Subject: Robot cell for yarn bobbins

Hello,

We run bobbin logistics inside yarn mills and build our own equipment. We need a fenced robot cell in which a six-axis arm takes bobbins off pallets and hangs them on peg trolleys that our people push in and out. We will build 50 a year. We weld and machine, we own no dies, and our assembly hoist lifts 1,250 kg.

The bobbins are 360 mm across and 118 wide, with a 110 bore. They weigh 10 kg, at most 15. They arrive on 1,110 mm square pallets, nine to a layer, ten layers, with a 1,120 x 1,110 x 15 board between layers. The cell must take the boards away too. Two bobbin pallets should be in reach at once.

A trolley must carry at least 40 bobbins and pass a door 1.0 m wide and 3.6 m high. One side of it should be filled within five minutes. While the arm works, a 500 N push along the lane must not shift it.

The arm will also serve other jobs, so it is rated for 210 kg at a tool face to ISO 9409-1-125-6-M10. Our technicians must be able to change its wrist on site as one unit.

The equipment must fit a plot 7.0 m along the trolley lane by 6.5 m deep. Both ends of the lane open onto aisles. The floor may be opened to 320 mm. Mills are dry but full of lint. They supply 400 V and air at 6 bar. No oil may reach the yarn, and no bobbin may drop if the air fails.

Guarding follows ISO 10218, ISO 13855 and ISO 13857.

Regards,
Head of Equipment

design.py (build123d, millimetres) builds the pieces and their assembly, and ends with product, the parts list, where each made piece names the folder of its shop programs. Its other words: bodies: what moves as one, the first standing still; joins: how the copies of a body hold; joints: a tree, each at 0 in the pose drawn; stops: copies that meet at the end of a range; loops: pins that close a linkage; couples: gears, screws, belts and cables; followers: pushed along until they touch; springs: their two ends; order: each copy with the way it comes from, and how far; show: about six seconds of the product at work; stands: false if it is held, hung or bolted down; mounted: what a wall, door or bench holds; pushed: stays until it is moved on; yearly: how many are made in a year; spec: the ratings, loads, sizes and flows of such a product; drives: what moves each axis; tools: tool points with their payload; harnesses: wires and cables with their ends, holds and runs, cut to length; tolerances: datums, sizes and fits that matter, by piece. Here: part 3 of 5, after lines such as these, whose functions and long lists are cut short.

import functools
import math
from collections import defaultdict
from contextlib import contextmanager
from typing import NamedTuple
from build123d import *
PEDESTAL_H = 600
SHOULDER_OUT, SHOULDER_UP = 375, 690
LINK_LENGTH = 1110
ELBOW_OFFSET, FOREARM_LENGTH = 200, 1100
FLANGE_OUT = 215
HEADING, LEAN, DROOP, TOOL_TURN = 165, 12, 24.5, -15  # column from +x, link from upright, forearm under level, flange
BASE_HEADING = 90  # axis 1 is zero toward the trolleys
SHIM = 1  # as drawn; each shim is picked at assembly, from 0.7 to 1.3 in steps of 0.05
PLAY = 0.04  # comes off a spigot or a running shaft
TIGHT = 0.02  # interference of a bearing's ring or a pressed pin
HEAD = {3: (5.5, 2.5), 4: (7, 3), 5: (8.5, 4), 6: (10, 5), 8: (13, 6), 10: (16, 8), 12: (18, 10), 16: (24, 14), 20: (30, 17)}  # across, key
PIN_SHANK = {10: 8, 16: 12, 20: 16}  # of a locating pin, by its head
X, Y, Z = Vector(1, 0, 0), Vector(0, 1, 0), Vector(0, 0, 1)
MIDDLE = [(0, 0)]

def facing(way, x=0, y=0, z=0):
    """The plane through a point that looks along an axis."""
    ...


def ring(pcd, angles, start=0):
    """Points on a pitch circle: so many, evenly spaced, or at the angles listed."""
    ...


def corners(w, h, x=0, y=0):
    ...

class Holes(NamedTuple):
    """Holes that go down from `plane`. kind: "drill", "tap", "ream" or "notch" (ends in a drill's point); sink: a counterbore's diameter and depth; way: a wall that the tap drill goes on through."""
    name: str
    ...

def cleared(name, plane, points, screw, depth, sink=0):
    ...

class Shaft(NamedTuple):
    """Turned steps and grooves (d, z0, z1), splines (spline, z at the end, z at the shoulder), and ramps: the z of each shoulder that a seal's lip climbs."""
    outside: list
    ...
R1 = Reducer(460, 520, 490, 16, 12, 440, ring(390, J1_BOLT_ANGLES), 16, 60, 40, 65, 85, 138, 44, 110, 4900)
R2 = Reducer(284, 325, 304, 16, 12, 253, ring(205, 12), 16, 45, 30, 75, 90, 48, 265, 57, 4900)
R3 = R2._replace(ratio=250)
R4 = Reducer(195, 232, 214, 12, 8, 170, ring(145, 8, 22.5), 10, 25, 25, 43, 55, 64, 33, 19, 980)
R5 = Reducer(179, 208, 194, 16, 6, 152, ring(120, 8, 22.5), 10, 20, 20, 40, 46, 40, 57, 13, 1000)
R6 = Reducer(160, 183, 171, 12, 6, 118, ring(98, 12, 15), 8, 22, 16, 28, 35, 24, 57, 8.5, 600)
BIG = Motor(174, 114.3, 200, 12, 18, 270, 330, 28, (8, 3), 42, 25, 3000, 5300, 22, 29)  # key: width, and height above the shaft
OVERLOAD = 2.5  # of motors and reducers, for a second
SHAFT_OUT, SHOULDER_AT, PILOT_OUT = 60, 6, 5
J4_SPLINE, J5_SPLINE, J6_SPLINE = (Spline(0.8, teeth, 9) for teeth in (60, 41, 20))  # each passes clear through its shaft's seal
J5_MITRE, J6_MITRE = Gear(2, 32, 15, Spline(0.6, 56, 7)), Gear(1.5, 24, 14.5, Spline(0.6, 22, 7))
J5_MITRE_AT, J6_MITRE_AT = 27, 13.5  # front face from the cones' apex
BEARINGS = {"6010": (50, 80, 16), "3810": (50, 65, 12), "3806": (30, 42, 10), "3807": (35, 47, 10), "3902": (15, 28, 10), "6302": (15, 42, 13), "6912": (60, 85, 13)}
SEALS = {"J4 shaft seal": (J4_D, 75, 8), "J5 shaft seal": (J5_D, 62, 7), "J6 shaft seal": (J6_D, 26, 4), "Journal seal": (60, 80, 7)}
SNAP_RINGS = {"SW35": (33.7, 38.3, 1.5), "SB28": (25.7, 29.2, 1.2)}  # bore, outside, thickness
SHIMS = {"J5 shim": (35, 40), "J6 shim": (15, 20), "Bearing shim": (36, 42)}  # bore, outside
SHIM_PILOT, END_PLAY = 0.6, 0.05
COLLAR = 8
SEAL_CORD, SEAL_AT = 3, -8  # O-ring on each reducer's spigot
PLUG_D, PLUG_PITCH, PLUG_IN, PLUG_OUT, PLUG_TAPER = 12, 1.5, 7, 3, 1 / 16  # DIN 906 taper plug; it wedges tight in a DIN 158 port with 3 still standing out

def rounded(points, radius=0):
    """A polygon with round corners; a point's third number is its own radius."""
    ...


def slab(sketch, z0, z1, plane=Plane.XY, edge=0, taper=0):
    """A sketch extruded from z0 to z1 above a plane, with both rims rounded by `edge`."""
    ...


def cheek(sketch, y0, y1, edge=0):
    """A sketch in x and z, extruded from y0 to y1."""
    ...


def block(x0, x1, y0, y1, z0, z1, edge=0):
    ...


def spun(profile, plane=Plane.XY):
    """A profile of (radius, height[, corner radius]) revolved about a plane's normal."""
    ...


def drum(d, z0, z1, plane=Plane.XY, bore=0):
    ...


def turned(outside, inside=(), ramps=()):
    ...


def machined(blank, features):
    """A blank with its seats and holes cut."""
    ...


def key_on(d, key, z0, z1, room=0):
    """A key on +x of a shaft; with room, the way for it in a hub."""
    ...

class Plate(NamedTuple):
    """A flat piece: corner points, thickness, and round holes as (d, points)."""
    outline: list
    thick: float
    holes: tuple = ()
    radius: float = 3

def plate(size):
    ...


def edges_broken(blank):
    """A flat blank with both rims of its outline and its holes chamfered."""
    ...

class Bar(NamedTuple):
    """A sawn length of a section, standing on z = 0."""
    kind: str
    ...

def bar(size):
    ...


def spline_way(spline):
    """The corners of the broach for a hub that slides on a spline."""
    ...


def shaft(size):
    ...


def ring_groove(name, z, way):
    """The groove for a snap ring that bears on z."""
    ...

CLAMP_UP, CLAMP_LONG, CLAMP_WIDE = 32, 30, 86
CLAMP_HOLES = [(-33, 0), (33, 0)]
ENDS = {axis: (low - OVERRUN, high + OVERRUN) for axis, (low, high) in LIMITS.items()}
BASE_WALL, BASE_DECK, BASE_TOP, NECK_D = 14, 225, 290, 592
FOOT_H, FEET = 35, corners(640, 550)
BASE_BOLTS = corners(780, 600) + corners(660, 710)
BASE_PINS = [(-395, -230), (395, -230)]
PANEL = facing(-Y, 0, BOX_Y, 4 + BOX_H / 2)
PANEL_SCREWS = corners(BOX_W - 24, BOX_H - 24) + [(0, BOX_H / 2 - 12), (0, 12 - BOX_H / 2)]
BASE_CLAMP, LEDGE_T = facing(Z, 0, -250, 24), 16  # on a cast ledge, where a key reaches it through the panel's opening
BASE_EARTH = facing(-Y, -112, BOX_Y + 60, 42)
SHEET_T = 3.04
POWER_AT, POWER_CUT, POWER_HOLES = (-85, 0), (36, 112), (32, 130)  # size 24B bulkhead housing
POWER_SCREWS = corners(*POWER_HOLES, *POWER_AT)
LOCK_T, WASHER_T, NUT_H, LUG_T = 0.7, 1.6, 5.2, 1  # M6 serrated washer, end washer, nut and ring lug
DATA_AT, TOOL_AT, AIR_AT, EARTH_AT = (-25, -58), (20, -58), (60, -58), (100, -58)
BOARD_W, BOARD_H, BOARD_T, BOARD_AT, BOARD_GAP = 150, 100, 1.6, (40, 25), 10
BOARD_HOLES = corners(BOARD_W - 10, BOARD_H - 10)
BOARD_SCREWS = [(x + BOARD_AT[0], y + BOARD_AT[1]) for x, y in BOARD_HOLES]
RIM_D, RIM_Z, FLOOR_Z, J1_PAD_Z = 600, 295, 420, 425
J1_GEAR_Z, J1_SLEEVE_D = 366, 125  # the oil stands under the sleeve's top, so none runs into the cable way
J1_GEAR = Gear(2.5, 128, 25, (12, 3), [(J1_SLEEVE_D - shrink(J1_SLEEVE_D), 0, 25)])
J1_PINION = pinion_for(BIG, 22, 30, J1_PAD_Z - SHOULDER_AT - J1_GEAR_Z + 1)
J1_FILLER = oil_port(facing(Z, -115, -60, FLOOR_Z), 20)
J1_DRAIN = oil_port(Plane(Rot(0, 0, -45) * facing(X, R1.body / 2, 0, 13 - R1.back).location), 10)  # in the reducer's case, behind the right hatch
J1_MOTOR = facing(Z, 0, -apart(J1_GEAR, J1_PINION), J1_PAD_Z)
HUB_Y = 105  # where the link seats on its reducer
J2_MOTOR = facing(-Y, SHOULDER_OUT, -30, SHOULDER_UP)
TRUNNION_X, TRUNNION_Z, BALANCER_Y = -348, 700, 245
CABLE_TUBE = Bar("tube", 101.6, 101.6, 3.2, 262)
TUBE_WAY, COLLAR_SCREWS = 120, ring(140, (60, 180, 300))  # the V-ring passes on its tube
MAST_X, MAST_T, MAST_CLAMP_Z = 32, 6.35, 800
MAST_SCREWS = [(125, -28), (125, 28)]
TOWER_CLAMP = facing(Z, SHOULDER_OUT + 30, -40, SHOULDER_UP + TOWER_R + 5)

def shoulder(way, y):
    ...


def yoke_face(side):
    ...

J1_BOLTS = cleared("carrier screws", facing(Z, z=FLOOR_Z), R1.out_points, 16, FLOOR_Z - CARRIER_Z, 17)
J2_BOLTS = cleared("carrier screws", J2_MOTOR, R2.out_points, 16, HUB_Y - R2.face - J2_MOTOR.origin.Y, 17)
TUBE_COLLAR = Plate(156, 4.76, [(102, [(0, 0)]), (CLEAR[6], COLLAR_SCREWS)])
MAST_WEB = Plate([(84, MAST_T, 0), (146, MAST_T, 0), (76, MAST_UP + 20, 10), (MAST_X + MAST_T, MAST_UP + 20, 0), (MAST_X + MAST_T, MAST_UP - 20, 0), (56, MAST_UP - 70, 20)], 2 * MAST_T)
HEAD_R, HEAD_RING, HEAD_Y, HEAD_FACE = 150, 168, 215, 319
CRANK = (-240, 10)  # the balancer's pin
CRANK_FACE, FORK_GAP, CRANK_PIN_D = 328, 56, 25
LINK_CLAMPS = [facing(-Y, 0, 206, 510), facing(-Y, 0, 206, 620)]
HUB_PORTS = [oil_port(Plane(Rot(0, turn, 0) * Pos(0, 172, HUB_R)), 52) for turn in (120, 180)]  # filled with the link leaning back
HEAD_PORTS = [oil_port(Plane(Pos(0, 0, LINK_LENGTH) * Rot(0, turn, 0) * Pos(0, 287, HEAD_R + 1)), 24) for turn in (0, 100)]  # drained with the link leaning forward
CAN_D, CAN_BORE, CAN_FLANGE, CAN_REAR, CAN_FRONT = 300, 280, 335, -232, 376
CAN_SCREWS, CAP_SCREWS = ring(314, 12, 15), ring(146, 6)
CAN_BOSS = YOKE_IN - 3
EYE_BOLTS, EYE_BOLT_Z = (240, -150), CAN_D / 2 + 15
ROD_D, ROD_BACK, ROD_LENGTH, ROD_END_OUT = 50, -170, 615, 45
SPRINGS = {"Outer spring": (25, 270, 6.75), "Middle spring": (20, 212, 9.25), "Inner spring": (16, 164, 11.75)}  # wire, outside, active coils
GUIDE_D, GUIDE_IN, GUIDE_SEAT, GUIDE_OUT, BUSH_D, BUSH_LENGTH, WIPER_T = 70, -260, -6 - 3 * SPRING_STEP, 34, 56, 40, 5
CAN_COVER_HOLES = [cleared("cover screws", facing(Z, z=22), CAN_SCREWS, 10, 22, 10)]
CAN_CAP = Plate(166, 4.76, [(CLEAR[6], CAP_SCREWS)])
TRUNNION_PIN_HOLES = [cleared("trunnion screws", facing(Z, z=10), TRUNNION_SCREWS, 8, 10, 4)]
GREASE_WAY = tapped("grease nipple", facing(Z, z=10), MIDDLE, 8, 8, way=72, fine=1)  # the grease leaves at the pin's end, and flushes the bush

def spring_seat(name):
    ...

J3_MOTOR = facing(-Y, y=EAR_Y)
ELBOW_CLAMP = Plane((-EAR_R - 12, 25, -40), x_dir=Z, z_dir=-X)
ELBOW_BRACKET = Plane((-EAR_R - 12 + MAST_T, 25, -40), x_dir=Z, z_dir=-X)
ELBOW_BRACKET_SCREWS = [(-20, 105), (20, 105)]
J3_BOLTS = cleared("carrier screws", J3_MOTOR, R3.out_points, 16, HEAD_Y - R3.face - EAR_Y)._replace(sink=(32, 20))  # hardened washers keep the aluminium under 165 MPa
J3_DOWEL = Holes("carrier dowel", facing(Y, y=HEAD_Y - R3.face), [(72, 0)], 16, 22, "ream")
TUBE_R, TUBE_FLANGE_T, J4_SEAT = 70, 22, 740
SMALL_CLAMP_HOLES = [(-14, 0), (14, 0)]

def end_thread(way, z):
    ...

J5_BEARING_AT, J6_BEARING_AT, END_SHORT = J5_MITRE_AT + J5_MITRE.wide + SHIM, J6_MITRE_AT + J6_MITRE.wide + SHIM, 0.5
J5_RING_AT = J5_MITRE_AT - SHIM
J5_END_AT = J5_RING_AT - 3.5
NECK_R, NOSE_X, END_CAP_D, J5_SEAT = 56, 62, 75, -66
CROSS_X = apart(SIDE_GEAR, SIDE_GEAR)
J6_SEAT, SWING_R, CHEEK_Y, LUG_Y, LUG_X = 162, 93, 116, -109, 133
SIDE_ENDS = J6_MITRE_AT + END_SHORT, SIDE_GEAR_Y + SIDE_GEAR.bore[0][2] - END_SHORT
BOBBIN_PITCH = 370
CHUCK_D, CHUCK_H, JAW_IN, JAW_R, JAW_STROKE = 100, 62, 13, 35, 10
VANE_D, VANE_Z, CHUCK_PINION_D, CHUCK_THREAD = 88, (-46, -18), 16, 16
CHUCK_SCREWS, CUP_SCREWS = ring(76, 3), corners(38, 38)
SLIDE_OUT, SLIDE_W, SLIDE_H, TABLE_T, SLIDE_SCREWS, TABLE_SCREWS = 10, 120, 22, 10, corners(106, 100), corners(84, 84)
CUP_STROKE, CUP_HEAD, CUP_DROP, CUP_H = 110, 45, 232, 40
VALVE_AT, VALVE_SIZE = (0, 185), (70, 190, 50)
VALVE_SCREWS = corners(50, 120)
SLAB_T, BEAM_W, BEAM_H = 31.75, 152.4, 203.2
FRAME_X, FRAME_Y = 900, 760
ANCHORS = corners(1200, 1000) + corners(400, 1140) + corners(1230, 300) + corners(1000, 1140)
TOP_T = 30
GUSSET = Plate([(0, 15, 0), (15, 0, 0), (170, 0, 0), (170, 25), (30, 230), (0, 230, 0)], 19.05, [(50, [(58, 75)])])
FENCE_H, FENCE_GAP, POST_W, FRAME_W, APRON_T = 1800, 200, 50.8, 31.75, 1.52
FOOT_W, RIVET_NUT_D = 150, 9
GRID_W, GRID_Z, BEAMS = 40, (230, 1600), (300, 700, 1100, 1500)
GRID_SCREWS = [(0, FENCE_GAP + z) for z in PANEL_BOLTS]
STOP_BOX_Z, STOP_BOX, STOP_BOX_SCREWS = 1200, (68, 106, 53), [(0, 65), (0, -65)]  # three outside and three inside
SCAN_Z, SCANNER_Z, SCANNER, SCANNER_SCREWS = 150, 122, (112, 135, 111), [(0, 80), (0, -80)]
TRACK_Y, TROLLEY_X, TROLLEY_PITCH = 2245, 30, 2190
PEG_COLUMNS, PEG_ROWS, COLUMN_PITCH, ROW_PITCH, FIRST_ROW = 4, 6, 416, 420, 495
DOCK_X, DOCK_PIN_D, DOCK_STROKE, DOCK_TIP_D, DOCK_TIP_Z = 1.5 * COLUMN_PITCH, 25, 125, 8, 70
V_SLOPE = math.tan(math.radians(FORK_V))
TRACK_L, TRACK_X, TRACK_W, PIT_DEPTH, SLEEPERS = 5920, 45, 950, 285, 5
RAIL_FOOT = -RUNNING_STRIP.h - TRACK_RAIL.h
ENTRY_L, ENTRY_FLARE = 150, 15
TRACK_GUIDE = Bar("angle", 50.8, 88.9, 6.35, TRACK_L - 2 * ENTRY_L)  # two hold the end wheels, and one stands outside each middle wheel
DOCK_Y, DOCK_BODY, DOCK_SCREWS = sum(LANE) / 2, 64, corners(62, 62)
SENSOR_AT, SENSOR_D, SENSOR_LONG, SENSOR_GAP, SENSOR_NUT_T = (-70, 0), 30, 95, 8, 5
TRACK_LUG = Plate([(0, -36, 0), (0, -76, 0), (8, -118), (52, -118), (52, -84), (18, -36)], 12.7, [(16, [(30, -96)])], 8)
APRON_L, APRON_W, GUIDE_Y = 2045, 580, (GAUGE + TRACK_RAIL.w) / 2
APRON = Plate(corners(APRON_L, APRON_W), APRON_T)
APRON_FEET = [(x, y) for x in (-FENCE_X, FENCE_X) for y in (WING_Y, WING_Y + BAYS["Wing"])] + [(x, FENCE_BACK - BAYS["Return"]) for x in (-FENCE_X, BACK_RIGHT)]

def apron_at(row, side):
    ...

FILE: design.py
def end_apron(row, side):
    """An apron with windows, through which the fence's feet stand on the concrete."""
    x0, y0 = apron_at(row, side)
    with BuildPart() as part:
        add(plate(APRON))
        add([slab(rounded(corners(FOOT_W + 6, FOOT_W + 6, x - x0, y - y0), 10), 0, APRON_T) for x, y in APRON_FEET], mode=Mode.SUBTRACT)
        add(slab(rounded(corners(ENTRY_L + 20, 90, TRACK_X + side * (TRACK_L - ENTRY_L) / 2 - x0, TRACK_Y + GUIDE_Y + TRACK_GUIDE.wall - y0), 10), 0, APRON_T), mode=Mode.SUBTRACT)
    return part.part


def make_front_left_apron():
    return edges_broken(end_apron("Front", -1))


def make_front_right_apron():
    return edges_broken(end_apron("Front", 1))


def make_rear_left_apron():
    return edges_broken(end_apron("Rear", -1))


def make_rear_right_apron():
    return edges_broken(end_apron("Rear", 1))


def make_track_lug():
    return plate(TRACK_LUG)


def make_levelling_foot():
    return spun([(0, 0), (45, 0), (45, 6), (14, 20), (8, 20), (8, 100), (0, 100)])


# ---------------------------------------------------------------- pallets and the work
PALLET_W, PALLET_H, PALLET_X = 1110, 130, 1700
BOBBIN_PALLET_Y, SHEET_PALLET_Y = 450, -965
BOBBIN_D, BOBBIN_H, CORE_D = 360, 118, 110
SEPARATOR_T, LAYERS, SPARE_SHEETS = 15, 10, 13
PALLET_STOP = Bar("angle", 76.2, 127, 9.53, 80)
PALLET_STOP_HOLES = [cleared("anchor", facing(Y, 48, PALLET_STOP.wall, 40), [(0, 0)], 12, PALLET_STOP.wall)]


def make_pallet_stop():
    return machined(bar(PALLET_STOP), PALLET_STOP_HOLES)


def make_pallet():
    half = PALLET_W / 2
    with BuildPart() as part:
        add(block(-half, half, -half, half, PALLET_H - 22, PALLET_H))
        for at in (-half + 50, 0, half - 50):
            add(block(-half, half, at - 50, at + 50, 0, PALLET_H - 22))
            add(block(at - 50, at + 50, -half, half, 0, 22))
    return part.part


def make_separator():
    return plate(Plate(corners(PALLET_W + 10, PALLET_W), SEPARATOR_T, radius=0))


def make_bobbin():
    return drum(BOBBIN_D, 0, BOBBIN_H, bore=CORE_D)


# ---------------------------------------------------------------- bought units, by their outsides
def make_screw(d, length):
    across, key = HEAD[d]
    with BuildPart() as part:
        add(spun([(0, -length), (d / 2, -length), (d / 2, 0), (across / 2, 0), (across / 2, d), (0, d)]))
        with BuildSketch(Plane.XY.offset(d)):
            RegularPolygon(key / 2, 6, major_radius=False)
        extrude(amount=-0.55 * d, mode=Mode.SUBTRACT)
    return part.part


def hexagon(flats, z0, z1, bore=0):
    with BuildPart() as part:
        with BuildSketch(Plane.XY.offset(z0)):
            RegularPolygon(flats / 2, 6, major_radius=False)
            if bore:
                Circle(bore / 2, mode=Mode.SUBTRACT)
        extrude(amount=z1 - z0)
    return part.part


def make_bolt(d, length):
    with BuildPart() as part:
        add([hexagon(1.5 * d, 0, 0.625 * d), drum(d, -length, 0)])
    return part.part


def make_anchor(d, clamped):
    """A stud anchor with washer and nut; what is in the concrete is left undrawn."""
    with BuildPart() as part:
        add([drum(d, -clamped, 1.5 * d), drum(1.85 * d, 0, 0.15 * d), hexagon(1.5 * d, 0.15 * d, d)])
    return part.part


def make_locating_pin(d, diamond=False):
    """Its shank is pressed in up to the head; a diamond head locates along y only."""
    with BuildPart() as part:
        add(turned([(d - PLAY, 0, d)]))
        if diamond:
            add(slab(rounded([(0.35 * d, 0), (0, 0.65 * d), (-0.35 * d, 0), (0, -0.65 * d)]), 0, d), mode=Mode.INTERSECT)
        add(turned([(PIN_SHANK[d] + TIGHT, -1.2 * d, 0)]))
    return part.part


def make_gauge_cartridge(stem):
    with BuildPart() as part:
        add([drum(6, -stem, 0), drum(8, -8, 0), hexagon(13, 0, 5), turned([(12, 4, 14)])])
    return part.part


def make_buffer(d, high, stud):
    return spun([(0, -1.8 * stud), (stud / 2, -1.8 * stud), (stud / 2, 0), (d / 2, 0), (d / 2, high, 2), (0, high)])


def make_grease_nipple():
    with BuildPart() as part:
        add([hexagon(9, 0, 4), spun([(0, -5.5), (4, -5.5), (4, 1), (2.5, 4), (2.5, 7), (3.25, 8), (2.5, 11), (0, 11)])])
    return part.part


def make_lip_seal(name):
    d, outside, wide = SEALS[name]
    return turned([(outside, 0, wide)], [(d + 1, 0, wide / 2), (d + PLAY, wide / 2, wide)])


def make_shim(name):
    bore, outside = SHIMS[name]
    return drum(outside - 0.2, 0, SHIM, bore=bore + 0.1)


def make_snap_ring(name):
    bore, outside, thick = SNAP_RINGS[name]
    with BuildPart() as part:
        add(drum(outside, 0, thick, bore=bore))
        add(block(0, outside, -2.5, 2.5, 0, thick), mode=Mode.SUBTRACT)
    return part.part

def make_dock_cylinder():
    with BuildPart() as part:
        add([slab(rounded(corners(80, 80), 6), -16, 0), slab(rounded(corners(DOCK_BODY, DOCK_BODY), 18), -210, -16)])
        add(drum(DOCK_PIN_D + PLAY, -60 - DOCK_STROKE, 0), mode=Mode.SUBTRACT)
    return machined(part.part, [Holes("screws", Plane.XY, DOCK_SCREWS, 8, 16, through=True)])


def make_dock_pin():
    """Drawn shot; its tip goes up into the trolley's dock fork."""
    r, flat, tip = DOCK_PIN_D / 2, DOCK_TIP_D / 2, DOCK_TIP_Z - RAIL_FOOT
    return spun([(0, -60), (r, -60), (r, tip - (r - flat) * V_SLOPE), (flat, tip, 8), (0, tip)])


def make_trolley_sensor():
    return turned([(SENSOR_D, -SENSOR_LONG, 0)])


def make_light_grid():
    with BuildPart() as part:
        add(slab(rounded(corners(GRID_W, GRID_W), 5), *GRID_Z))
        add([drum(24, -2, 0, facing(Y, 0, GRID_W / 2, z)) for z in BEAMS], mode=Mode.SUBTRACT)
    return machined(part.part, [cleared("screws", facing(X, GRID_W / 2), GRID_SCREWS, 6, GRID_W)])


def make_stop_box():
    w, long, high = STOP_BOX
    with BuildPart() as part:
        add([slab(rounded(corners(w, long), 8), 0, high), slab(rounded(corners(24, long + 44), 6), 0, 4), drum(29, high, high + 10, facing(Z, y=-24))])
        add(drum(22 + PLAY, high - 20, high, facing(Z, y=22)), mode=Mode.SUBTRACT)
    return machined(part.part, [cleared("screws", facing(Z, z=4), STOP_BOX_SCREWS, 6, 4)])


def make_scanner():
    """On its mounting strap; y is up, and the beam sweeps out of the conical hood."""
    w, high, deep = SCANNER
    hood = facing(Y, 0, SCAN_Z - SCANNER_Z, deep - w / 2 + 4)
    with BuildPart() as part:
        add([slab(rounded(corners(40, high + 45), 6), 0, 4), block(-w / 2, w / 2, -high / 2, 8, 4, deep + 4, 12), block(-25, 25, 0, high / 2, 4, 20)])
        add(spun([(0, -21), (38, -21), (50, 28), (54, 28), (54, high / 2 - hood.origin.Y, 4), (0, high / 2 - hood.origin.Y)], hood))
    return machined(part.part, [cleared("screws", facing(Z, z=4), SCANNER_SCREWS, 6, 4)])


def make_stop_button():
    return spun([(0, -15), (11, -15), (11, 18), (20, 22), (20, 34, 8), (0, 34)], facing(Z, 0, 22, STOP_BOX[2]))


def make_v_ring():
    """Stretched over the cable tube; its lip runs on the end of the centre gear's sleeve."""
    r, stretch = CABLE_TUBE.w / 2, 1.2
    return spun([(r - stretch, 2), (r + 5, 0), (r + 7, 0), (r + 2, 3), (r + 6, 3.5), (r + 6, 9), (r - stretch, 9)])


def make_filler_plug():
    """Its taper has the port's diameter on z = 0."""
    with BuildPart() as part:
        add(spun([(0, -PLUG_IN), *(((PLUG_D + z * PLUG_TAPER) / 2, z) for z in (-PLUG_IN, PLUG_OUT)), (0, PLUG_OUT)]))
        add(hexagon(6, PLUG_OUT - 5, PLUG_OUT), mode=Mode.SUBTRACT)
    return part.part


def make_eye_bolt():
    with BuildPart() as part:
        add([drum(8, -13, 0), drum(20, 0, 6), drum(36, -4, 4, facing(Y, z=20), 20)])
    return part.part


def make_case(size):
    """That of axis 2 is the output; a spider across its back steadies the input, and lets the oil through."""
    r, bore, groove, end = (size.body - size.play) / 2, (size.carrier - size.play + PLAY) / 2, size.body / 2 - 0.8 * SEAL_CORD, -size.back
    with BuildPart() as part:
        add(spun([(bore, end), (r - 1, end), (r, end + 1), (r, SEAL_AT - 2), (groove, SEAL_AT - 2), (groove, SEAL_AT + 2), (r, SEAL_AT + 2), (r, 0), (size.flange / 2, 0),
                  (size.flange / 2, size.thick), (r, size.thick), (r, size.front), (bore, size.front)]))
        if size is R2:
            add(spun([(0, end - 4), (r - 3, end - 4), (r - 1, end), (bore, end), (bore, end - 0.5), (0, end - 0.5)]))
            add([drum(80, end - 4, end, facing(Z, x, y)) for x, y in ring(168, 4)], mode=Mode.SUBTRACT)
    return machined(part.part, [cleared("case screws", facing(Z, z=size.thick), size.points, size.screw, size.thick), *[J1_DRAIN] * (size is R1)])


J4_BOLTS = cleared("carrier screws", facing(-Z, z=-R4.back), R4.out_points, R4.out_screw, R4.back + R4.face, 11)


def make_carrier(size):
    """The carrier of axis 4 has through holes, and that of axis 3 a dowel hole."""
    face = facing(Z, z=size.face)
    holes = [J4_BOLTS if size is R4 else Holes("carrier screws", face, size.out_points, size.out_screw, 2.2 * size.out_screw), *[J3_DOWEL._replace(plane=face, d=PIN_SHANK[J3_DOWEL.d])] * (size is R3)]
    return machined(turned([(size.carrier - size.play, -size.back, size.face)], [(size.bore, -size.back, -PLAY), (size.bore + COLLAR, -PLAY, COLLAR + PLAY), (size.bore, COLLAR + PLAY, size.face)]), holes)


def make_case_seal(size):
    with BuildPart() as part:
        Torus(size.body / 2 - 0.3 * SEAL_CORD, SEAL_CORD / 2)
    return part.part


def input_collar(size):
    return drum(size.bore + COLLAR - PLAY, 0, COLLAR, bore=size.bore - 2)


def make_j1_input():
    seat = J1_GEAR_Z - BASE_DECK
    with BuildPart() as part:
        add(turned([(R1.bore - PLAY, 0, seat), (J1_SLEEVE_D, seat, seat + J1_GEAR.wide)], [(108, 0, seat + J1_GEAR.wide)]))
        add([input_collar(R1), key_on(J1_SLEEVE_D, J1_GEAR.key, seat, seat + 22)])
    return part.part


def make_motor_input(size, motor_at):
    """The input gear of a reducer whose motor seats at motor_at, on its axis."""
    end, mouth = motor_at - SHAFT_OUT - 2, motor_at - 10
    with BuildPart() as part:
        add([drum(size.bore - PLAY, -size.back, mouth), input_collar(size)])
        add([drum(BIG.shaft, end, mouth), key_on(BIG.shaft, BIG.key, end, mouth, 0.2)], mode=Mode.SUBTRACT)
    return part.part


def make_j4_input():
    with BuildPart() as part:
        add([turned([(R4.bore - PLAY, -R4.back, R4.front)], [(J4_SPLINE.bore, -R4.back, R4.front)]), input_collar(R4)])
        add(slab(rounded(spline_way(J4_SPLINE)), -R4.back, 4), mode=Mode.SUBTRACT)
    return part.part


def stub_input(size, mitre, shim, end, shoulder_z, **more):
    """The input gear of a reducer, with a splined stub for its mitre gear and a pilot for the shim."""
    neck = shoulder_z - SHIM_PILOT
    with BuildPart() as part:
        add(shaft(Shaft([(mitre.key.tip, end, neck), (SHIMS[shim][0], neck, shoulder_z), (size.bore - PLAY, shoulder_z, size.front)], (), [(mitre.key, end, neck)], **more)))
        add(input_collar(size), mode=Mode.SUBTRACT if size is R6 else Mode.ADD)
    return part.part


J6_STUB_END = CROSS_X + SIDE_ENDS[0] - J6_SEAT


def make_j5_input():
    return stub_input(R5, J5_MITRE, "J5 shim", J5_SEAT + J5_END_AT, J5_SEAT + J5_BEARING_AT, rings=[ring_groove("SW35", J5_SEAT + J5_RING_AT, -1)])


def make_j6_input():
    return stub_input(R6, J6_MITRE, "J6 shim", J6_STUB_END, CROSS_X + J6_BEARING_AT - J6_SEAT, holes=[end_thread(-Z, J6_STUB_END)])


def socket_places(size):
    """The mouths of a motor's power and resolver sockets: they stand on its +y side and look to the rear."""
    return [Vector(x, (size.square + size.socket) / 2 + 7, size.body - 70) for x in (-18, 18)]


def rotor_parts(size):
    """Magnet drum, brake disc and resolver rotor."""
    return [(round(0.55 * size.square), 22, size.body - 98), (0.6 * size.square, size.body - 72, size.body - 66), (42, size.body - 46, size.body - 30)]


def cage_places(size):
    return 6, size.body - 92


def make_ball_cage(size):
    return drum(size.shaft + 20, 0, 12, bore=size.shaft + PLAY)


def make_stator(size):
    half, cut = size.square / 2, size.square - (size.pcd - HEAD[size.screw][0] - 2) / math.sqrt(2)
    side = [(half, cut - half), (half, half - cut), (half - cut, half), (cut - half, half)]
    octagon = side + [(-x, -y) for x, y in side]
    with BuildPart() as part:
        add(slab(rounded(corners(size.square, size.square), 0.1 * size.square), 0, size.flange))
        add(slab(rounded([(0.97 * x, 0.97 * y) for x, y in octagon], 6), size.flange, size.body))
        add([slab(rounded(octagon, 6), z0, z1) for z0, z1 in ((size.flange, size.flange + 20), (size.body - 60, size.body))])
        add(spun([(0, size.body), (56, size.body), (55, size.length, 6), (0, size.length)]))
        add(turned([(size.pilot - PLAY, -PILOT_OUT, 1)]))
        for mouth, d in zip(socket_places(size), (size.socket, 20)):
            add([drum(d, -d - 16, 0, facing(Z, *mouth)), drum(d - 2, -size.socket / 2 - 12, 0, facing(Y, *(mouth - Z * (d / 2 + 15))))])
        add([drum(size.shaft + PLAY, -PILOT_OUT, size.body - 20), drum(size.shaft + 7, -PILOT_OUT, 1), *(drum(d + 1, z0 - 0.1, z1 + 0.1) for d, z0, z1 in rotor_parts(size))], mode=Mode.SUBTRACT)
        add([drum(size.shaft + 20 + PLAY, z - PLAY, z + 12 + PLAY) for z in cage_places(size)], mode=Mode.SUBTRACT)
    return machined(part.part, [cleared("flange screws", facing(Z, z=size.flange), size.points, size.screw, size.flange)])


def make_rotor(size):
    with BuildPart() as part:
        add([turned([(size.shaft, -SHAFT_OUT, size.body - 21)]), drum(size.shaft + 6, -SHOULDER_AT, 0), key_on(size.shaft, size.key, 1 - SHAFT_OUT, -14), *(drum(*sizes) for sizes in rotor_parts(size))])
    return part.part


def make_mitre(gear, front):
    """A straight mitre gear with its apex at the origin, and a tooth on +x."""
    m, r = gear.module, gear.module * gear.teeth / 2
    lean, toe = math.sqrt(0.5), front / (r + 1.25 * m * math.sqrt(0.5))
    outline = [(-1.5, 0.98), (-0.5, 0.88), (0, 0.73), (0.5, 0.54), (0.95, 0.32)]  # height and half width, in modules
    heel = [Vector(r + h * m * lean, side * w * m, r - h * m * lean) for side in (1, -1) for h, w in outline[::side]]
    root = (r - 1.25 * m * lean, r + 1.25 * m * lean)
    with BuildPart() as part:
        tooth = Solid.make_loft([Wire.make_polygon([p * k for p in heel]) for k in (toe + 0.01, 0.99)], True)
        hub = gear.key.bore / 2
        add(spun([(hub, front), (root[0] * toe, front), root, (root[0] - 2, root[1] + 2), (hub + 4, root[1] + 2), (hub + 4, front + gear.wide), (hub, front + gear.wide)]))
        with PolarLocations(0, gear.teeth):
            add(tooth)
        add(slab(rounded(spline_way(gear.key)), front, front + gear.wide), mode=Mode.SUBTRACT)
    return part.part


def make_ring(number, part):
    """The balls and their cage are one ring, which runs in a groove in both others. The inner ring's bore is drawn at the low end of its band."""
    bore, outside, wide = BEARINGS[number]
    small, large = (bore + share * (outside - bore) for share in (0.25, 0.75))
    if part == "cage":
        return drum(large - PLAY, 2 + PLAY, wide - 2 - PLAY, bore=small + PLAY)
    with BuildPart() as race:
        add(drum(small + 1.5, 0, wide, bore=bore - 0.01) if part == "inner" else drum(outside, 0, wide, bore=large - 1.5))
        add(drum(large, 2, wide - 2, bore=small), mode=Mode.SUBTRACT)
    return race.part


def make_rod_end():
    with BuildPart() as part:
        add([drum(64, -8.5, 8.5, facing(X)), drum(34, -10, 10, facing(X)), drum(24, -94, -26)])
        add(drum(CRANK_PIN_D, -11, 11, facing(X)), mode=Mode.SUBTRACT)
    return part.part


def make_clamp(bore, wide=CLAMP_WIDE, up=CLAMP_UP, holes=CLAMP_HOLES):
    """Both halves of a block clamp, closed round a loom that runs along y."""
    with BuildPart() as part:
        add(slab(rounded(corners(wide, CLAMP_LONG), 6), 0, 2 * up))
        add(drum(bore, -CLAMP_LONG, CLAMP_LONG, facing(Y, z=up)), mode=Mode.SUBTRACT)
    return machined(part.part, [cleared("clamp screws", facing(Z, z=2 * up), holes, 6, 2 * up)])


def make_power_socket():
    with BuildPart() as part:
        add(slab(rounded(corners(43, POWER_HOLES[1] + 10), 4), 0, 5))
        add(slab(rounded(corners(42, POWER_HOLES[1] - 10), 5), 5, 29))
        add(slab(rounded(corners(POWER_CUT[0] - 1, POWER_CUT[1] - 1), 3), -14, 0))
        add(slab(rounded(corners(35, POWER_CUT[1] - 2), 3), 14, 29), mode=Mode.SUBTRACT)
    return machined(part.part, [cleared("screws", facing(Z, z=5), corners(*POWER_HOLES), 4, 5)])


def make_bulkhead(thread, bore):
    """A round panel socket or union, with a way of `bore` in its mouth."""
    with BuildPart() as part:
        add([hexagon(thread + 4, 0, 5), drum(thread - 2, 5, 20, bore=bore), drum(thread, -14, 0)])
    return part.part


def make_air_union():
    with BuildPart() as part:
        add(make_bulkhead(16, 8))
        add(drum(4, -14, 6), mode=Mode.SUBTRACT)
    return part.part


def jaw_section(room=0):
    half = [(9 + room, -CHUCK_H - 8), (9 + room, -CHUCK_H + 6 - room), (13 + room, -CHUCK_H + 6 - room), (13 + room, -CHUCK_H + 14 + room)]
    return rounded(half + [(-y, z) for y, z in half[::-1]])


def make_chuck_pinion(room=0):
    """The vane motor's rotor, with the hub that carries its pinion."""
    with BuildPart() as part:
        add([drum(VANE_D + room, VANE_Z[0] - room, VANE_Z[1] + room), drum(40 + room, 14 - CHUCK_H + PLAY - room, VANE_Z[0])])
    return part.part


def make_chuck_body():
    with BuildPart() as part:
        add(turned([(CHUCK_D, -CHUCK_H, 0)]))
        way = slab(jaw_section(0.05), JAW_IN, CHUCK_D, Plane.YZ)
        with PolarLocations(0, 3, 60):
            add(way, mode=Mode.SUBTRACT)
        add([make_chuck_pinion(PLAY), drum(12, -CHUCK_H, -CHUCK_H / 2)], mode=Mode.SUBTRACT)
    return machined(part.part, [Holes("screws", Plane.XY, CHUCK_SCREWS, 8, CHUCK_THREAD)])


def make_chuck_slide():
    return machined(slab(jaw_section(), JAW_IN, JAW_R + 14, Plane.YZ), [Holes("finger screw", facing(-Z, JAW_R, 0, -CHUCK_H - 8), [(0, 0)], 8, 16)])


SPREAD = COLUMN_PITCH - BOBBIN_PITCH


def slide_rails(room=0, stroke=0):
    """The two ball guides."""
    half = [(5 + room, -SLIDE_H - 1), (5 + room, -16 - room), (10 + room, -16 - room), (10 + room, -8 + room)]
    return [cheek(rounded([(at + side * x, z) for side in (1, -1) for x, z in half[::side]]), -CHUCK_D / 2 - room, CHUCK_D / 2 + stroke + room) for at in (-36, 36)]


def make_slide_body():
    with BuildPart() as part:
        add(slab(rounded(corners(SLIDE_W, CHUCK_D + SPREAD + 8, 0, SPREAD / 2), 3), 0.5 - SLIDE_H, 0))
        add(slide_rails(0.05, SPREAD), mode=Mode.SUBTRACT)
    return machined(part.part, [Holes("screws", facing(Z, y=SLIDE_OUT), SLIDE_SCREWS, 6, 16)])


def make_slide_table():
    with BuildPart() as part:
        add([slab(rounded(corners(CHUCK_D, CHUCK_D), 6), -SLIDE_H - TABLE_T, -SLIDE_H), *slide_rails()])
    return machined(part.part, [Holes("screws", facing(Z, z=-SLIDE_H), TABLE_SCREWS, 6, TABLE_T, through=True)])


def make_cup_cylinder():
    with BuildPart() as part:
        add([slab(rounded(corners(50, 50), 5), -CUP_HEAD, 0), turned([(34, 0, 192)])])
        add(drum(12 + PLAY, -CUP_HEAD, 150), mode=Mode.SUBTRACT)
    return machined(part.part, [Holes("screws", Plane.XY, CUP_SCREWS, 5, 14)])


def make_cup_rod():
    return turned([(10, CUP_H - CUP_DROP - 10, CUP_H - CUP_DROP), (12, CUP_H - CUP_DROP, 150 - CUP_STROKE)], [(4, CUP_H - CUP_DROP - 10, 150 - CUP_STROKE)])


def make_suction_cup():
    return spun([(31, 0), (34, 0), (20, 10), (26, 16), (11, 23), (11, CUP_H), (5, CUP_H), (5, CUP_H - 12), (2, CUP_H - 12), (2, 12), (15, 10)])


def make_valve_island():
    w, long, high = VALVE_SIZE
    with BuildPart() as part:
        add(slab(rounded(corners(w, long), 4), -30, 0))
        add([block(-w / 2 + 4, w / 2 - 4, y - 9, y + 9, -high, -30) for y in range(-60, 61, 20)])
    return machined(part.part, [Holes("screws", Plane.XY, VALVE_SCREWS, 5, 14)])


# ---------------------------------------------------------------- frames of the links, as posed
FLOOR = Pos(0, 0, PIT_DEPTH)  # the hall's floor; z = 0 is the floor of the track's pit
BASE = FLOOR * Pos(0, 0, PEDESTAL_H)
COLUMN = BASE * Rot(0, 0, HEADING)
LINK = COLUMN * Pos(SHOULDER_OUT, 0, SHOULDER_UP) * Rot(0, LEAN, 0)
ELBOW = LINK * Pos(0, 0, LINK_LENGTH) * Rot(0, DROOP - LEAN, 0)
FOREARM = ELBOW * Pos(0, 0, ELBOW_OFFSET)
WRIST = FOREARM * Pos(FOREARM_LENGTH, 0, 0)
SWING = WRIST * Rot(0, 90 - DROOP, 0)
FLANGE = SWING * Pos(FLANGE_OUT, 0, 0) * Rot(TOOL_TURN, 0, 0) * Rot(0, 90, 0)
TOOL = FLANGE * Rot(0, 180, 0)
CRANK_FROM_TRUNNION = (COLUMN.inverse() * LINK * Pos(CRANK[0], 0, CRANK[1])).position - Vector(TRUNNION_X, 0, TRUNNION_Z)
BALANCER = COLUMN * Pos(TRUNNION_X, BALANCER_Y, TRUNNION_Z) * Rot(0, -math.degrees(math.atan2(CRANK_FROM_TRUNNION.Z, CRANK_FROM_TRUNNION.X)), 0)
ROD_X = CRANK_FROM_TRUNNION.length - ROD_END_OUT - ROD_LENGTH
SPRING_X = ROD_X - 8
SPRING_LENGTH = CAN_FRONT - 6 - SPRING_X

# ---------------------------------------------------------------- copies, joins and the order of assembly
places, bodies = defaultdict(list), defaultdict(list, frame=[])
joins, joints, couples, stops, drives, mounted, order = [], [], [], [], [], [], []
benches = [order]


def on(frame, plane):
    return frame * plane.location


def up(frame, z):
    return frame * Pos(0, 0, z)


def point(frame, *at):
    return [round(v, 3) for v in (frame * Pos(Vector(*at))).position]


def way_of(frame, way=Z):
    return [round(v, 6) for v in (frame * Pos(way)).position - frame.position]


def place(piece, frame, body="frame"):
    places[piece].append(frame)
    bodies[body].append(f"{piece}-{len(places[piece])}")
    return bodies[body][-1]


def step(names, frame=Pos(), way=Z, travel=150):
    benches[-1].append({"put": names, "from": way_of(frame, way), "travel": travel} if benches[-1] else {"put": names})
    return names


def step_along(names, *legs):
    """A step that turns corners. legs: (frame, way, length), from the fitted place outward."""
    benches[-1].append({"put": names, "path": [[round(long * v, 2) for v in way_of(frame, way)] for frame, way, long in legs]})


def fit(piece, frame, body="frame", way=Z, travel=150, **held):
    """Places one copy, and fits it from `way` of its own frame; held: the copies it is joined to, by kind of join."""
    name = place(piece, frame, body)
    step([name], frame, way, travel)
    joins.extend([name, other, kind] for kind, others in held.items() for other in ([others] if isinstance(others, str) else others))
    return name


@contextmanager
def group(name, frame=Pos(), way=Z, travel=300):
    """What is fitted inside is built aside, and then goes in as one."""
    benches.append([])
    yield
    steps = benches.pop()
    first = not benches[-1]
    benches[-1].append({"group": name, "steps": steps})
    benches[-1].append({"put": ["@" + name]} if first else {"put": ["@" + name], "from": way_of(frame, way), "travel": travel})


def screw(d, length):
    """A short screw stretches too little to keep its preload, and goes in with thread lock, which also seals the holes that reach a gear room."""
    return f"Screw M{d}x{length}" + ", thread lock" * (length <= 4 * d)


def screws(d, length, frame, points, body="frame", sunk=0):
    return step([place(screw(d, length), frame * Pos(x, y), body) for x, y in points], frame, Z, length + sunk + 5)


def washers(piece, frame, points, body="frame"):
    return step([place(piece, frame * Pos(x, y), body) for x, y in points], frame, Z, 30)


def round_a_tube(piece, frame, points, body):
    """Screws or washers on a flange: each comes in from the side, and then down its hole."""
    for x, y in points:
        step_along([place(piece, frame * Pos(x, y), body)], (frame, Z, 45), (frame, Vector(x, y).normalized(), 80))


def end_screw(frame, body):
    """Clamps a splined gear against its shoulder."""
    washers("End washer", frame, MIDDLE, body)
    screws(6, 12, up(frame, WASHER_T), MIDDLE, body)


def fit_plugs(frame, ports, body):
    """A filler, and after it a drain."""
    for piece, port in zip(("Filler plug", "Drain plug"), ports):
        fit(piece, on(frame, port.plane), body, travel=20)


def screws_in(holes, d, length, frame, body="frame"):
    return screws(d, length, up(on(frame, holes.plane), -holes.sink[1]), holes.points, body)


def hinge(name, parent, body, frame, way=Z, **more):
    joints.append({"name": name, "type": "hinge", "on": parent, "moves": body, "at": point(frame), "axis": way_of(frame, way), **more})


def meshed(frame, gear, mate_frame, mate, contact):
    """`frame`, turned about its z until the gear's teeth lie in the gaps of its mate; and its turns for one of the mate."""
    here, there = ((f.inverse() * Pos(Vector(contact))).position for f in (frame, mate_frame))
    sense = math.copysign(1, Vector(way_of(frame, Z.cross(here))).dot(Vector(way_of(mate_frame, Z.cross(there)))))
    turn = math.atan2(here.Y, here.X) - (sense * math.atan2(there.Y, there.X) * mate.teeth + math.pi) / gear.teeth
    return frame * Rot(0, 0, math.degrees(turn)), sense * mate.teeth / gear.teeth


def case_screw(size):
    return size.screw, 5 * math.ceil((size.thick + 1.45 * size.screw) / 5)


def fit_mitre(axis, frame, body, shaft_copy):
    """A mitre gear on its spline and shim, with its apex at the frame's origin; a snap ring or an end screw holds it."""
    fit(f"{axis} shim", on(frame, facing(-Z, z=J5_BEARING_AT if axis == "J5" else J6_BEARING_AT)), body)
    name = fit(f"{axis} mitre gear", frame, body, -Z)
    if axis == "J5":
        fit("J5 shim", on(frame, facing(-Z, z=J5_MITRE_AT)), body)
        fit("Snap ring SW35", on(frame, facing(-Z, z=J5_RING_AT)), body, snap=shaft_copy)
    else:
        end_screw(on(frame, facing(-Z, z=J6_MITRE_AT)), body)
    return name


def fit_reducer(axis, size, case, case_body, carrier, carrier_body, shaft_frame, parent, mitre=None, cage=None):
    """A reducer with its O-ring and case screws; its input turns on `parent`, the link that carries the motor's side. That of axis 4 goes onto the wrist first."""
    with group(f"{axis} reducer", case, *((-Z, 650) if size is R4 else (Z, 150))):
        names = step([place(f"{axis} reducer case", case, case_body), place(f"{axis} reducer carrier", carrier, carrier_body), place(f"{axis} reducer input", shaft_frame, f"{axis} input")])
        if cage:
            names.append(place(f"{axis} reducer cage", shaft_frame, cage))
            hinge(cage, parent, cage, shaft_frame)
        fit(f"{axis} O-ring", up(case, SEAL_AT), case_body, -Z, 100)
        if mitre:
            fit_mitre(axis, mitre, f"{axis} input", names[2])
    if size is not R4:
        screws(*case_screw(size), up(case, size.thick), size.points, case_body)
    hinge(f"{axis} input", cage or parent, f"{axis} input", shaft_frame)
    couples.append({"follows": f"{axis} input", "drive": axis, "ratio": size.ratio, "between": [names[2], names[0 if axis == "J2" else 1]], "unit": True})
    return names[2]


def fit_motor(axis, size, frame, body, rotor_frame, rotor_body, pinion=None, cages=()):
    kind = "Main" if size is BIG else "Wrist"
    with group(f"{axis} motor", frame, Z, 120):
        names = [place(f"{kind} motor stator", frame, body), place(f"{kind} motor rotor", rotor_frame, rotor_body)]
        step(names + [place(f"{kind} motor ball cage", up(frame, z), cage) for z, cage in zip(cage_places(size), (*cages, body, body))])
        if pinion:
            names.append(fit(f"{axis} pinion", up(rotor_frame, -SHOULDER_AT - pinion.bore[0][2]), rotor_body, -Z, 80, press=names[1]))
    screws(size.screw, 35 if size is BIG else 25, up(frame, size.flange), size.points, body)
    motors[axis] = (names[0], frame, size)
    return names


def fit_bearing(number, frame, inner_body, outer_body, way, travel, shaft_copy, housing, cage_body=None, floats=False):
    names = step([place(f"Bearing {number} inner", frame, inner_body), place(f"Bearing {number} outer", frame, outer_body), place(f"Bearing {number} cage", frame, cage_body or outer_body)], frame, way, travel)
    joins.extend([[names[0], shaft_copy, "press"]] * (not floats) + [[names[1], housing, "press"]])


def fit_clamp(hold, piece, frame, body, engaged=11):
    """A clamp stays open until the loom lies in it."""
    small = piece == "Tool loom clamp"
    high = 12 if small else CLAMP_UP
    clamps[hold] = {"by": fit(piece, frame, body, Z, 30), "at": point(frame, 0, 0, high), "along": way_of(frame, Y)}
    open_clamps[hold] = (6, 2 * high + engaged, up(frame, 2 * high), SMALL_CLAMP_HOLES if small else CLAMP_HOLES, body)


def close_clamps():
    for hold in list(open_clamps):
        clamps[hold]["after"] = screws(*open_clamps.pop(hold))[0]


def drive(axis, names, size, speed, **more):
    drives.append({"joint": axis, "by": names[:2], "rated": size.rated, "peak": OVERLOAD * size.rated, "speed": speed, "brake": True, **more})


def anchor(piece, held, frame, points):
    """An anchor is bonded into the concrete, and its nut clamps the plate."""
    joins.extend([name, held, "glue"] for name in step([place(piece, frame * Pos(x, y)) for x, y in points], frame))


def lying(x, y, z, turn=0):
    """The frame of a bar that starts at a point and runs level, `turn` from +x, with its section's y upright."""
    return Pos(x, y, z) * Rot(0, 0, turn) * Plane.YZ.location


def mitred_frame(frame, long_piece, short_piece, length, width, section_w, body="frame"):
    names = []
    for turn, piece, a, b in ((0, long_piece, length, width), (90, short_piece, width, length), (180, long_piece, length, width), (270, short_piece, width, length)):
        names.append(fit(piece, frame * Rot(0, 0, turn) * lying(-a / 2, (b - section_w) / 2, 0), body, Y, 300, weld=names[-1:] + names[:len(names) // 3]))
    return names


motors, clamps, open_clamps = {}, {}, {}
POSE = {"J1": HEADING - BASE_HEADING, "J2": LEAN, "J3": 90 + DROOP - LEAN, "J5": 90 - DROOP}
RANGES = {axis: [end - POSE[axis] for end in ends] for axis, ends in ENDS.items()}
hinge("J1", "frame", "column", up(COLUMN, BASE_DECK), range=RANGES["J1"])
hinge("J2", "column", "link", LINK * Pos(0, HUB_Y, 0), Y, range=RANGES["J2"])
hinge("J3", "link", "forearm", ELBOW * Pos(0, HEAD_Y, 0), Y, range=RANGES["J3"])
hinge("J4", "forearm", "wrist", FOREARM * Pos(J4_SEAT, 0, 0), X, range=[-350, 350])
hinge("J5", "wrist", "swing", WRIST, Y, range=RANGES["J5"])
hinge("J6", "swing", "tool", SWING * Pos(J6_SEAT, 0, 0), X, range=[-350 - TOOL_TURN, 350 - TOOL_TURN])


def build_pedestal():
    """MAG-welded."""
    floor = fit("Floor plate", FLOOR)
    mounted.append(floor)
    spots = corners(FRAME_X - BEAM_W, FRAME_Y - BEAM_W)
    posts = [fit("Pedestal post", FLOOR * Pos(x, y, SLAB_T), weld=floor) for x, y in spots]
    for k, (piece, a, b) in enumerate([("Long sill", FRAME_X, FRAME_Y), ("Short sill", FRAME_Y, FRAME_X)] * 2):
        side, pair = FLOOR * Rot(0, 0, 90 * k), [posts[k], posts[(k + 1) % 4]]
        fit(piece, side * lying(BEAM_W - a / 2, (b - BEAM_W) / 2, SLAB_T + BEAM_H / 2), way=Y, travel=400, weld=[floor, *pair])
        for end, post in zip((1, -1), pair):
            fit("Gusset", side * lying((end * (a - BEAM_W) - GUSSET.thick) / 2, b / 2, SLAB_T), way=X, weld=[floor, post])
    beams = mitred_frame(up(BASE, -TOP_T - BEAM_H / 2), "Long beam", "Short beam", FRAME_X, FRAME_Y, BEAM_W)
    joins.extend([beam, posts[(k + end) % 4], "weld"] for k, beam in enumerate(beams) for end in (0, 1))
    top = fit("Top plate", up(BASE, -TOP_T), weld=beams)
    anchor("Floor anchor", floor, up(FLOOR, SLAB_T), ANCHORS)
    for piece, (x, y) in zip(("Base pin", "Base diamond pin"), BASE_PINS):
        fit(piece, BASE * Pos(x, y), press=top)


def build_base():
    fit("Base", BASE)
    step([place("Base bolt", BASE * Pos(x, y, FOOT_H - 2)) for x, y in BASE_BOLTS], travel=70)
    fit_clamp("base", "Trunk clamp", on(BASE, BASE_CLAMP), "frame")


def close_base():
    """The loom is already clamped, with axis 1 at zero, so that it twists 185 degrees each way. Its tails let the panel stand 125 off and tilt, to be plugged or serviced.
    The paint is masked under both earth lugs."""
    lug = up(on(BASE, BASE_EARTH), LUG_T)
    washers("Serrated washer", lug, MIDDLE)
    fit("Base earth screw", up(lug, LOCK_T))
    panel = on(BASE, PANEL)
    front, back = up(panel, SHEET_T), panel * Rot(0, 180, 0)
    with group("connector panel", panel, Z, 125):
        fit("Connector panel", panel)
        fit("Power socket", front * Pos(*POWER_AT))
        screws(4, 12, up(front, 5), POWER_SCREWS)
        step([place("Nut M4", back * Pos(-x, y)) for x, y in POWER_SCREWS], back)
        for piece, nut, (x, y) in (("Data socket", "Locknut M20", DATA_AT), ("Tool socket", "Locknut M16", TOOL_AT), ("Air union", "Locknut M16", AIR_AT)):
            fit(piece, front * Pos(x, y))
            fit(nut, back * Pos(-x, y))
        fit("Serrated washer", front * Pos(*EARTH_AT))
        fit("Earth screw", front * Pos(*EARTH_AT, LOCK_T))
        stud = back * Pos(-EARTH_AT[0], EARTH_AT[1])
        for piece, high in (("Serrated washer", LOCK_T), ("Earth nut", NUT_H + LUG_T), ("Serrated washer", LOCK_T), ("Earth nut", NUT_H)):
            fit(piece, stud)
            stud = up(stud, high)
        step([place("Board spacer", back * Pos(-x, y)) for x, y in BOARD_SCREWS], back)
        screws(3, 8, front, BOARD_SCREWS)
        board = back * Pos(-BOARD_AT[0], BOARD_AT[1], BOARD_GAP)
        fit("Resolver board", board)
        screws(3, 6, up(board, BOARD_T), BOARD_HOLES)
    screws(6, 12, front, PANEL_SCREWS)


def build_column():
    sleeve = up(COLUMN, BASE_DECK)
    shaft_copy = fit_reducer("J1", R1, up(BASE, BASE_DECK), "frame", sleeve, "column", sleeve, "column")
    drain = on(up(BASE, BASE_DECK), J1_DRAIN.plane)  # its plug comes in by the hatch
    step_along([place("Drain plug", drain)], (drain, Z, 30), (BASE, -Z, 88), (drain, Z, 200))
    gear = fit("J1 gear", up(COLUMN, J1_GEAR_Z), "J1 input", press=shaft_copy)
    fit("Column", COLUMN, "column")
    screws_in(J1_BOLTS, 16, 120, COLUMN, "column")
    floor = up(COLUMN, FLOOR_Z)
    with group("cable tube"):
        tube = fit("Cable tube", up(floor, 10 - CABLE_TUBE.length), "column")
        fit("Tube collar", floor, "column", weld=tube)
        for end in (facing(Z, z=10), facing(-Z, z=10 - CABLE_TUBE.length)):
            fit("Tube guard", on(floor, end), "column", press=tube)
        fit("V-ring", up(COLUMN, J1_GEAR_Z + J1_GEAR.wide), "column", -Z, 260, press=tube)
    screws(6, 12, up(floor, TUBE_COLLAR.thick), COLLAR_SCREWS, "column")
    fit_plugs(COLUMN, [J1_FILLER], "column")
    head = on(COLUMN, facing(-X, MAST_X, 0, MAST_CLAMP_Z))
    with group("mast"):
        foot = fit("Mast foot", floor, "column")
        web = fit("Mast web", on(floor, facing(-Y, y=MAST_WEB.thick / 2)), "column", Y, weld=foot)
        fit("Mast head", up(head, -MAST_T), "column", weld=web)
    screws(8, 16, up(floor, MAST_T), MAST_SCREWS, "column")
    fit_clamp("mast", "Trunk clamp", head, "column", 6)
    fit_clamp("tower", "Arm loom clamp", on(COLUMN, TOWER_CLAMP), "column")
    seat = on(COLUMN, J1_MOTOR)
    rotor, ratio = meshed(seat, J1_PINION, sleeve, J1_GEAR, point(COLUMN, 0, -100, 0))
    names = fit_motor("J1", BIG, seat * Rot(0, 0, 180), "column", rotor, "J1 rotor", J1_PINION)
    hinge("J1 rotor", "column", "J1 rotor", rotor)
    couples.append({"follows": "J1 rotor", "drive": "J1 input", "ratio": ratio, "between": [names[2], gear]})
    drive("J1", names, R1, 123)

def build_link():
    with group("link arm", LINK, Y):
        fit("Link arm", LINK, "link")
        carrier = on(COLUMN, shoulder(-Y, HUB_Y))
        fit_reducer("J2", R2, on(LINK, facing(-Y, y=HUB_Y)), "link", carrier, "column", carrier, "column")
        carrier = on(ELBOW, facing(-Y, y=HEAD_Y))
        fit_reducer("J3", R3, on(LINK, facing(-Y, 0, HEAD_Y, LINK_LENGTH)), "link", carrier, "forearm", carrier, "forearm")
        fit("Carrier dowel", on(ELBOW, J3_DOWEL.plane) * Pos(*J3_DOWEL.points[0]) * Rot(180, 0, 0), "forearm", press="J3 reducer carrier-1")
        for ports in (HUB_PORTS, HEAD_PORTS):
            fit_plugs(LINK, ports, "link")
        for hold, plane in zip(("link low", "link high"), LINK_CLAMPS):
            fit_clamp(hold, "Arm loom clamp", on(LINK, plane), "link")
    screws_in(J2_BOLTS, 16, 55, COLUMN, "column")
    names = fit_motor("J2", BIG, on(COLUMN, J2_MOTOR), "column", on(COLUMN, J2_MOTOR), "J2 input")
    # The motors of axes 2 and 3 slide into their reducers' keyed inputs, and come off by their four screws.
    drive("J2", names, R2, 115)
    fit("Elbow housing", ELBOW, "forearm", -Y)
    seats = up(on(ELBOW, J3_MOTOR), -J3_BOLTS.sink[1])
    washers("Hardened washer M16", seats, J3_BOLTS.points, "forearm")
    screws(16, 50, up(seats, 3), J3_BOLTS.points, "forearm")
    names = fit_motor("J3", BIG, on(ELBOW, J3_MOTOR) * Rot(0, 0, 180), "forearm", on(ELBOW, J3_MOTOR), "J3 input")
    drive("J3", names, R3, 112)
    fit("Loom bracket", on(ELBOW, ELBOW_BRACKET), "forearm")
    screws(8, 20, on(ELBOW, ELBOW_CLAMP), ELBOW_BRACKET_SCREWS, "forearm")
    fit_clamp("elbow", "Arm loom clamp", on(ELBOW, ELBOW_CLAMP), "forearm", 6)


def build_balancer():
    """The cover is closed under a press. A jack on the cap's threads pushes the rod out until the crank pin goes in."""
    axis = on(BALANCER, facing(X))
    with group("balancer", BALANCER, -X, 900):
        can = fit("Balancer can", BALANCER, "can")
        for side in (1, -1):
            fit("Trunnion bush", on(BALANCER, facing(Y * side, y=side * (CAN_BOSS - 25))), "can", press=can)
        with group("balancer rod", axis, Z, 700):
            fit("Balancer rod", up(axis, ROD_X), "rod")
            fit("Spring plate", up(axis, SPRING_X), "rod", -Z)
            fit("Rod bolt", up(axis, SPRING_X - 18) * Rot(180, 0, 0), "rod")
        for spring in SPRINGS:
            fit(spring, up(axis, SPRING_X + spring_seat(spring)), "can", Z, 700)
        with group("can cover", axis):
            cover = fit("Can cover", up(axis, CAN_FRONT), "can")
            guide = fit("Rod guide", up(axis, CAN_FRONT), "can", -Z, press=cover)
            for piece, z, way in (("Rod bush", GUIDE_IN, -Z), ("Rod bush", GUIDE_OUT - WIPER_T - BUSH_LENGTH, Z), ("Rod wiper", GUIDE_OUT - WIPER_T, Z)):
                fit(piece, up(axis, CAN_FRONT + z), "can", way, press=guide)
        screws_in(CAN_COVER_HOLES[0], 10, 30, up(axis, CAN_FRONT), "can")
        with group("rod end", axis, Z, 60):
            fit("Rod end", up(axis, CRANK_FROM_TRUNNION.length), "rod")
            fit("Rod end nut", up(axis, ROD_X + ROD_LENGTH), "rod", -Z, 70)
        step([place("Eye bolt", BALANCER * Pos(x, 0, EYE_BOLT_Z), "can") for x in EYE_BOLTS], BALANCER)
    for side in (1, -1):
        fit("Trunnion pin", on(COLUMN, yoke_face(side)), "column", Z, 80)
        screws_in(TRUNNION_PIN_HOLES[0], 8, 20, on(COLUMN, yoke_face(side)), "column")
        fit("Grease nipple", on(on(COLUMN, yoke_face(side)), GREASE_WAY.plane), "column", travel=20)
    crank = on(LINK, facing(Y, CRANK[0], 0, CRANK[1]))
    for side in (1, -1):
        fit("Crank spacer", on(LINK, facing(Y * side, CRANK[0], BALANCER_Y + side * 10.05, CRANK[1])), "link", Y * side, 70)
    fit("Crank pin", up(crank, CRANK_FACE), "link", Z, 200)
    keeper = on(LINK, facing(-Y, CRANK[0], 168, CRANK[1]))
    fit("Keeper washer", keeper, "link", Z, 20)
    screws(10, 20, up(keeper, 3), [(0, 0)], "link")
    cap = on(BALANCER, facing(-X, CAN_REAR))
    fit("Can cap", cap, "can")
    screws(6, 16, up(cap, CAN_CAP.thick), CAP_SCREWS, "can")
    hinge("balancer swing", "column", "can", BALANCER, Y, range=[-13, 25])
    joints.append({"name": "balancer stroke", "type": "slide", "on": "can", "moves": "rod", "at": point(axis, 0, 0, CAN_FRONT), "axis": way_of(axis), "range": [-10.5, 260]})


# The drives of axes 5 and 6 pass the axes before them, and turn with those too. Each share of a shaft's turn is a hinge of its own, stacked on its bearing's cage
# Axis 5 turns the flange by 1/57 of its own angle, so motor 6 turns with axis 5 as well; its drive names axis 4 only
WRIST_SHARES = {"J4": {"J4 rotor": "J4 input"},
                "J5": {"J5 rotor with J4": "J4", "J5 rotor": "J5 shaft"},
                "J6": {"J6 rotor with J4": "J4", "J6 rotor": "J6 shaft"}}
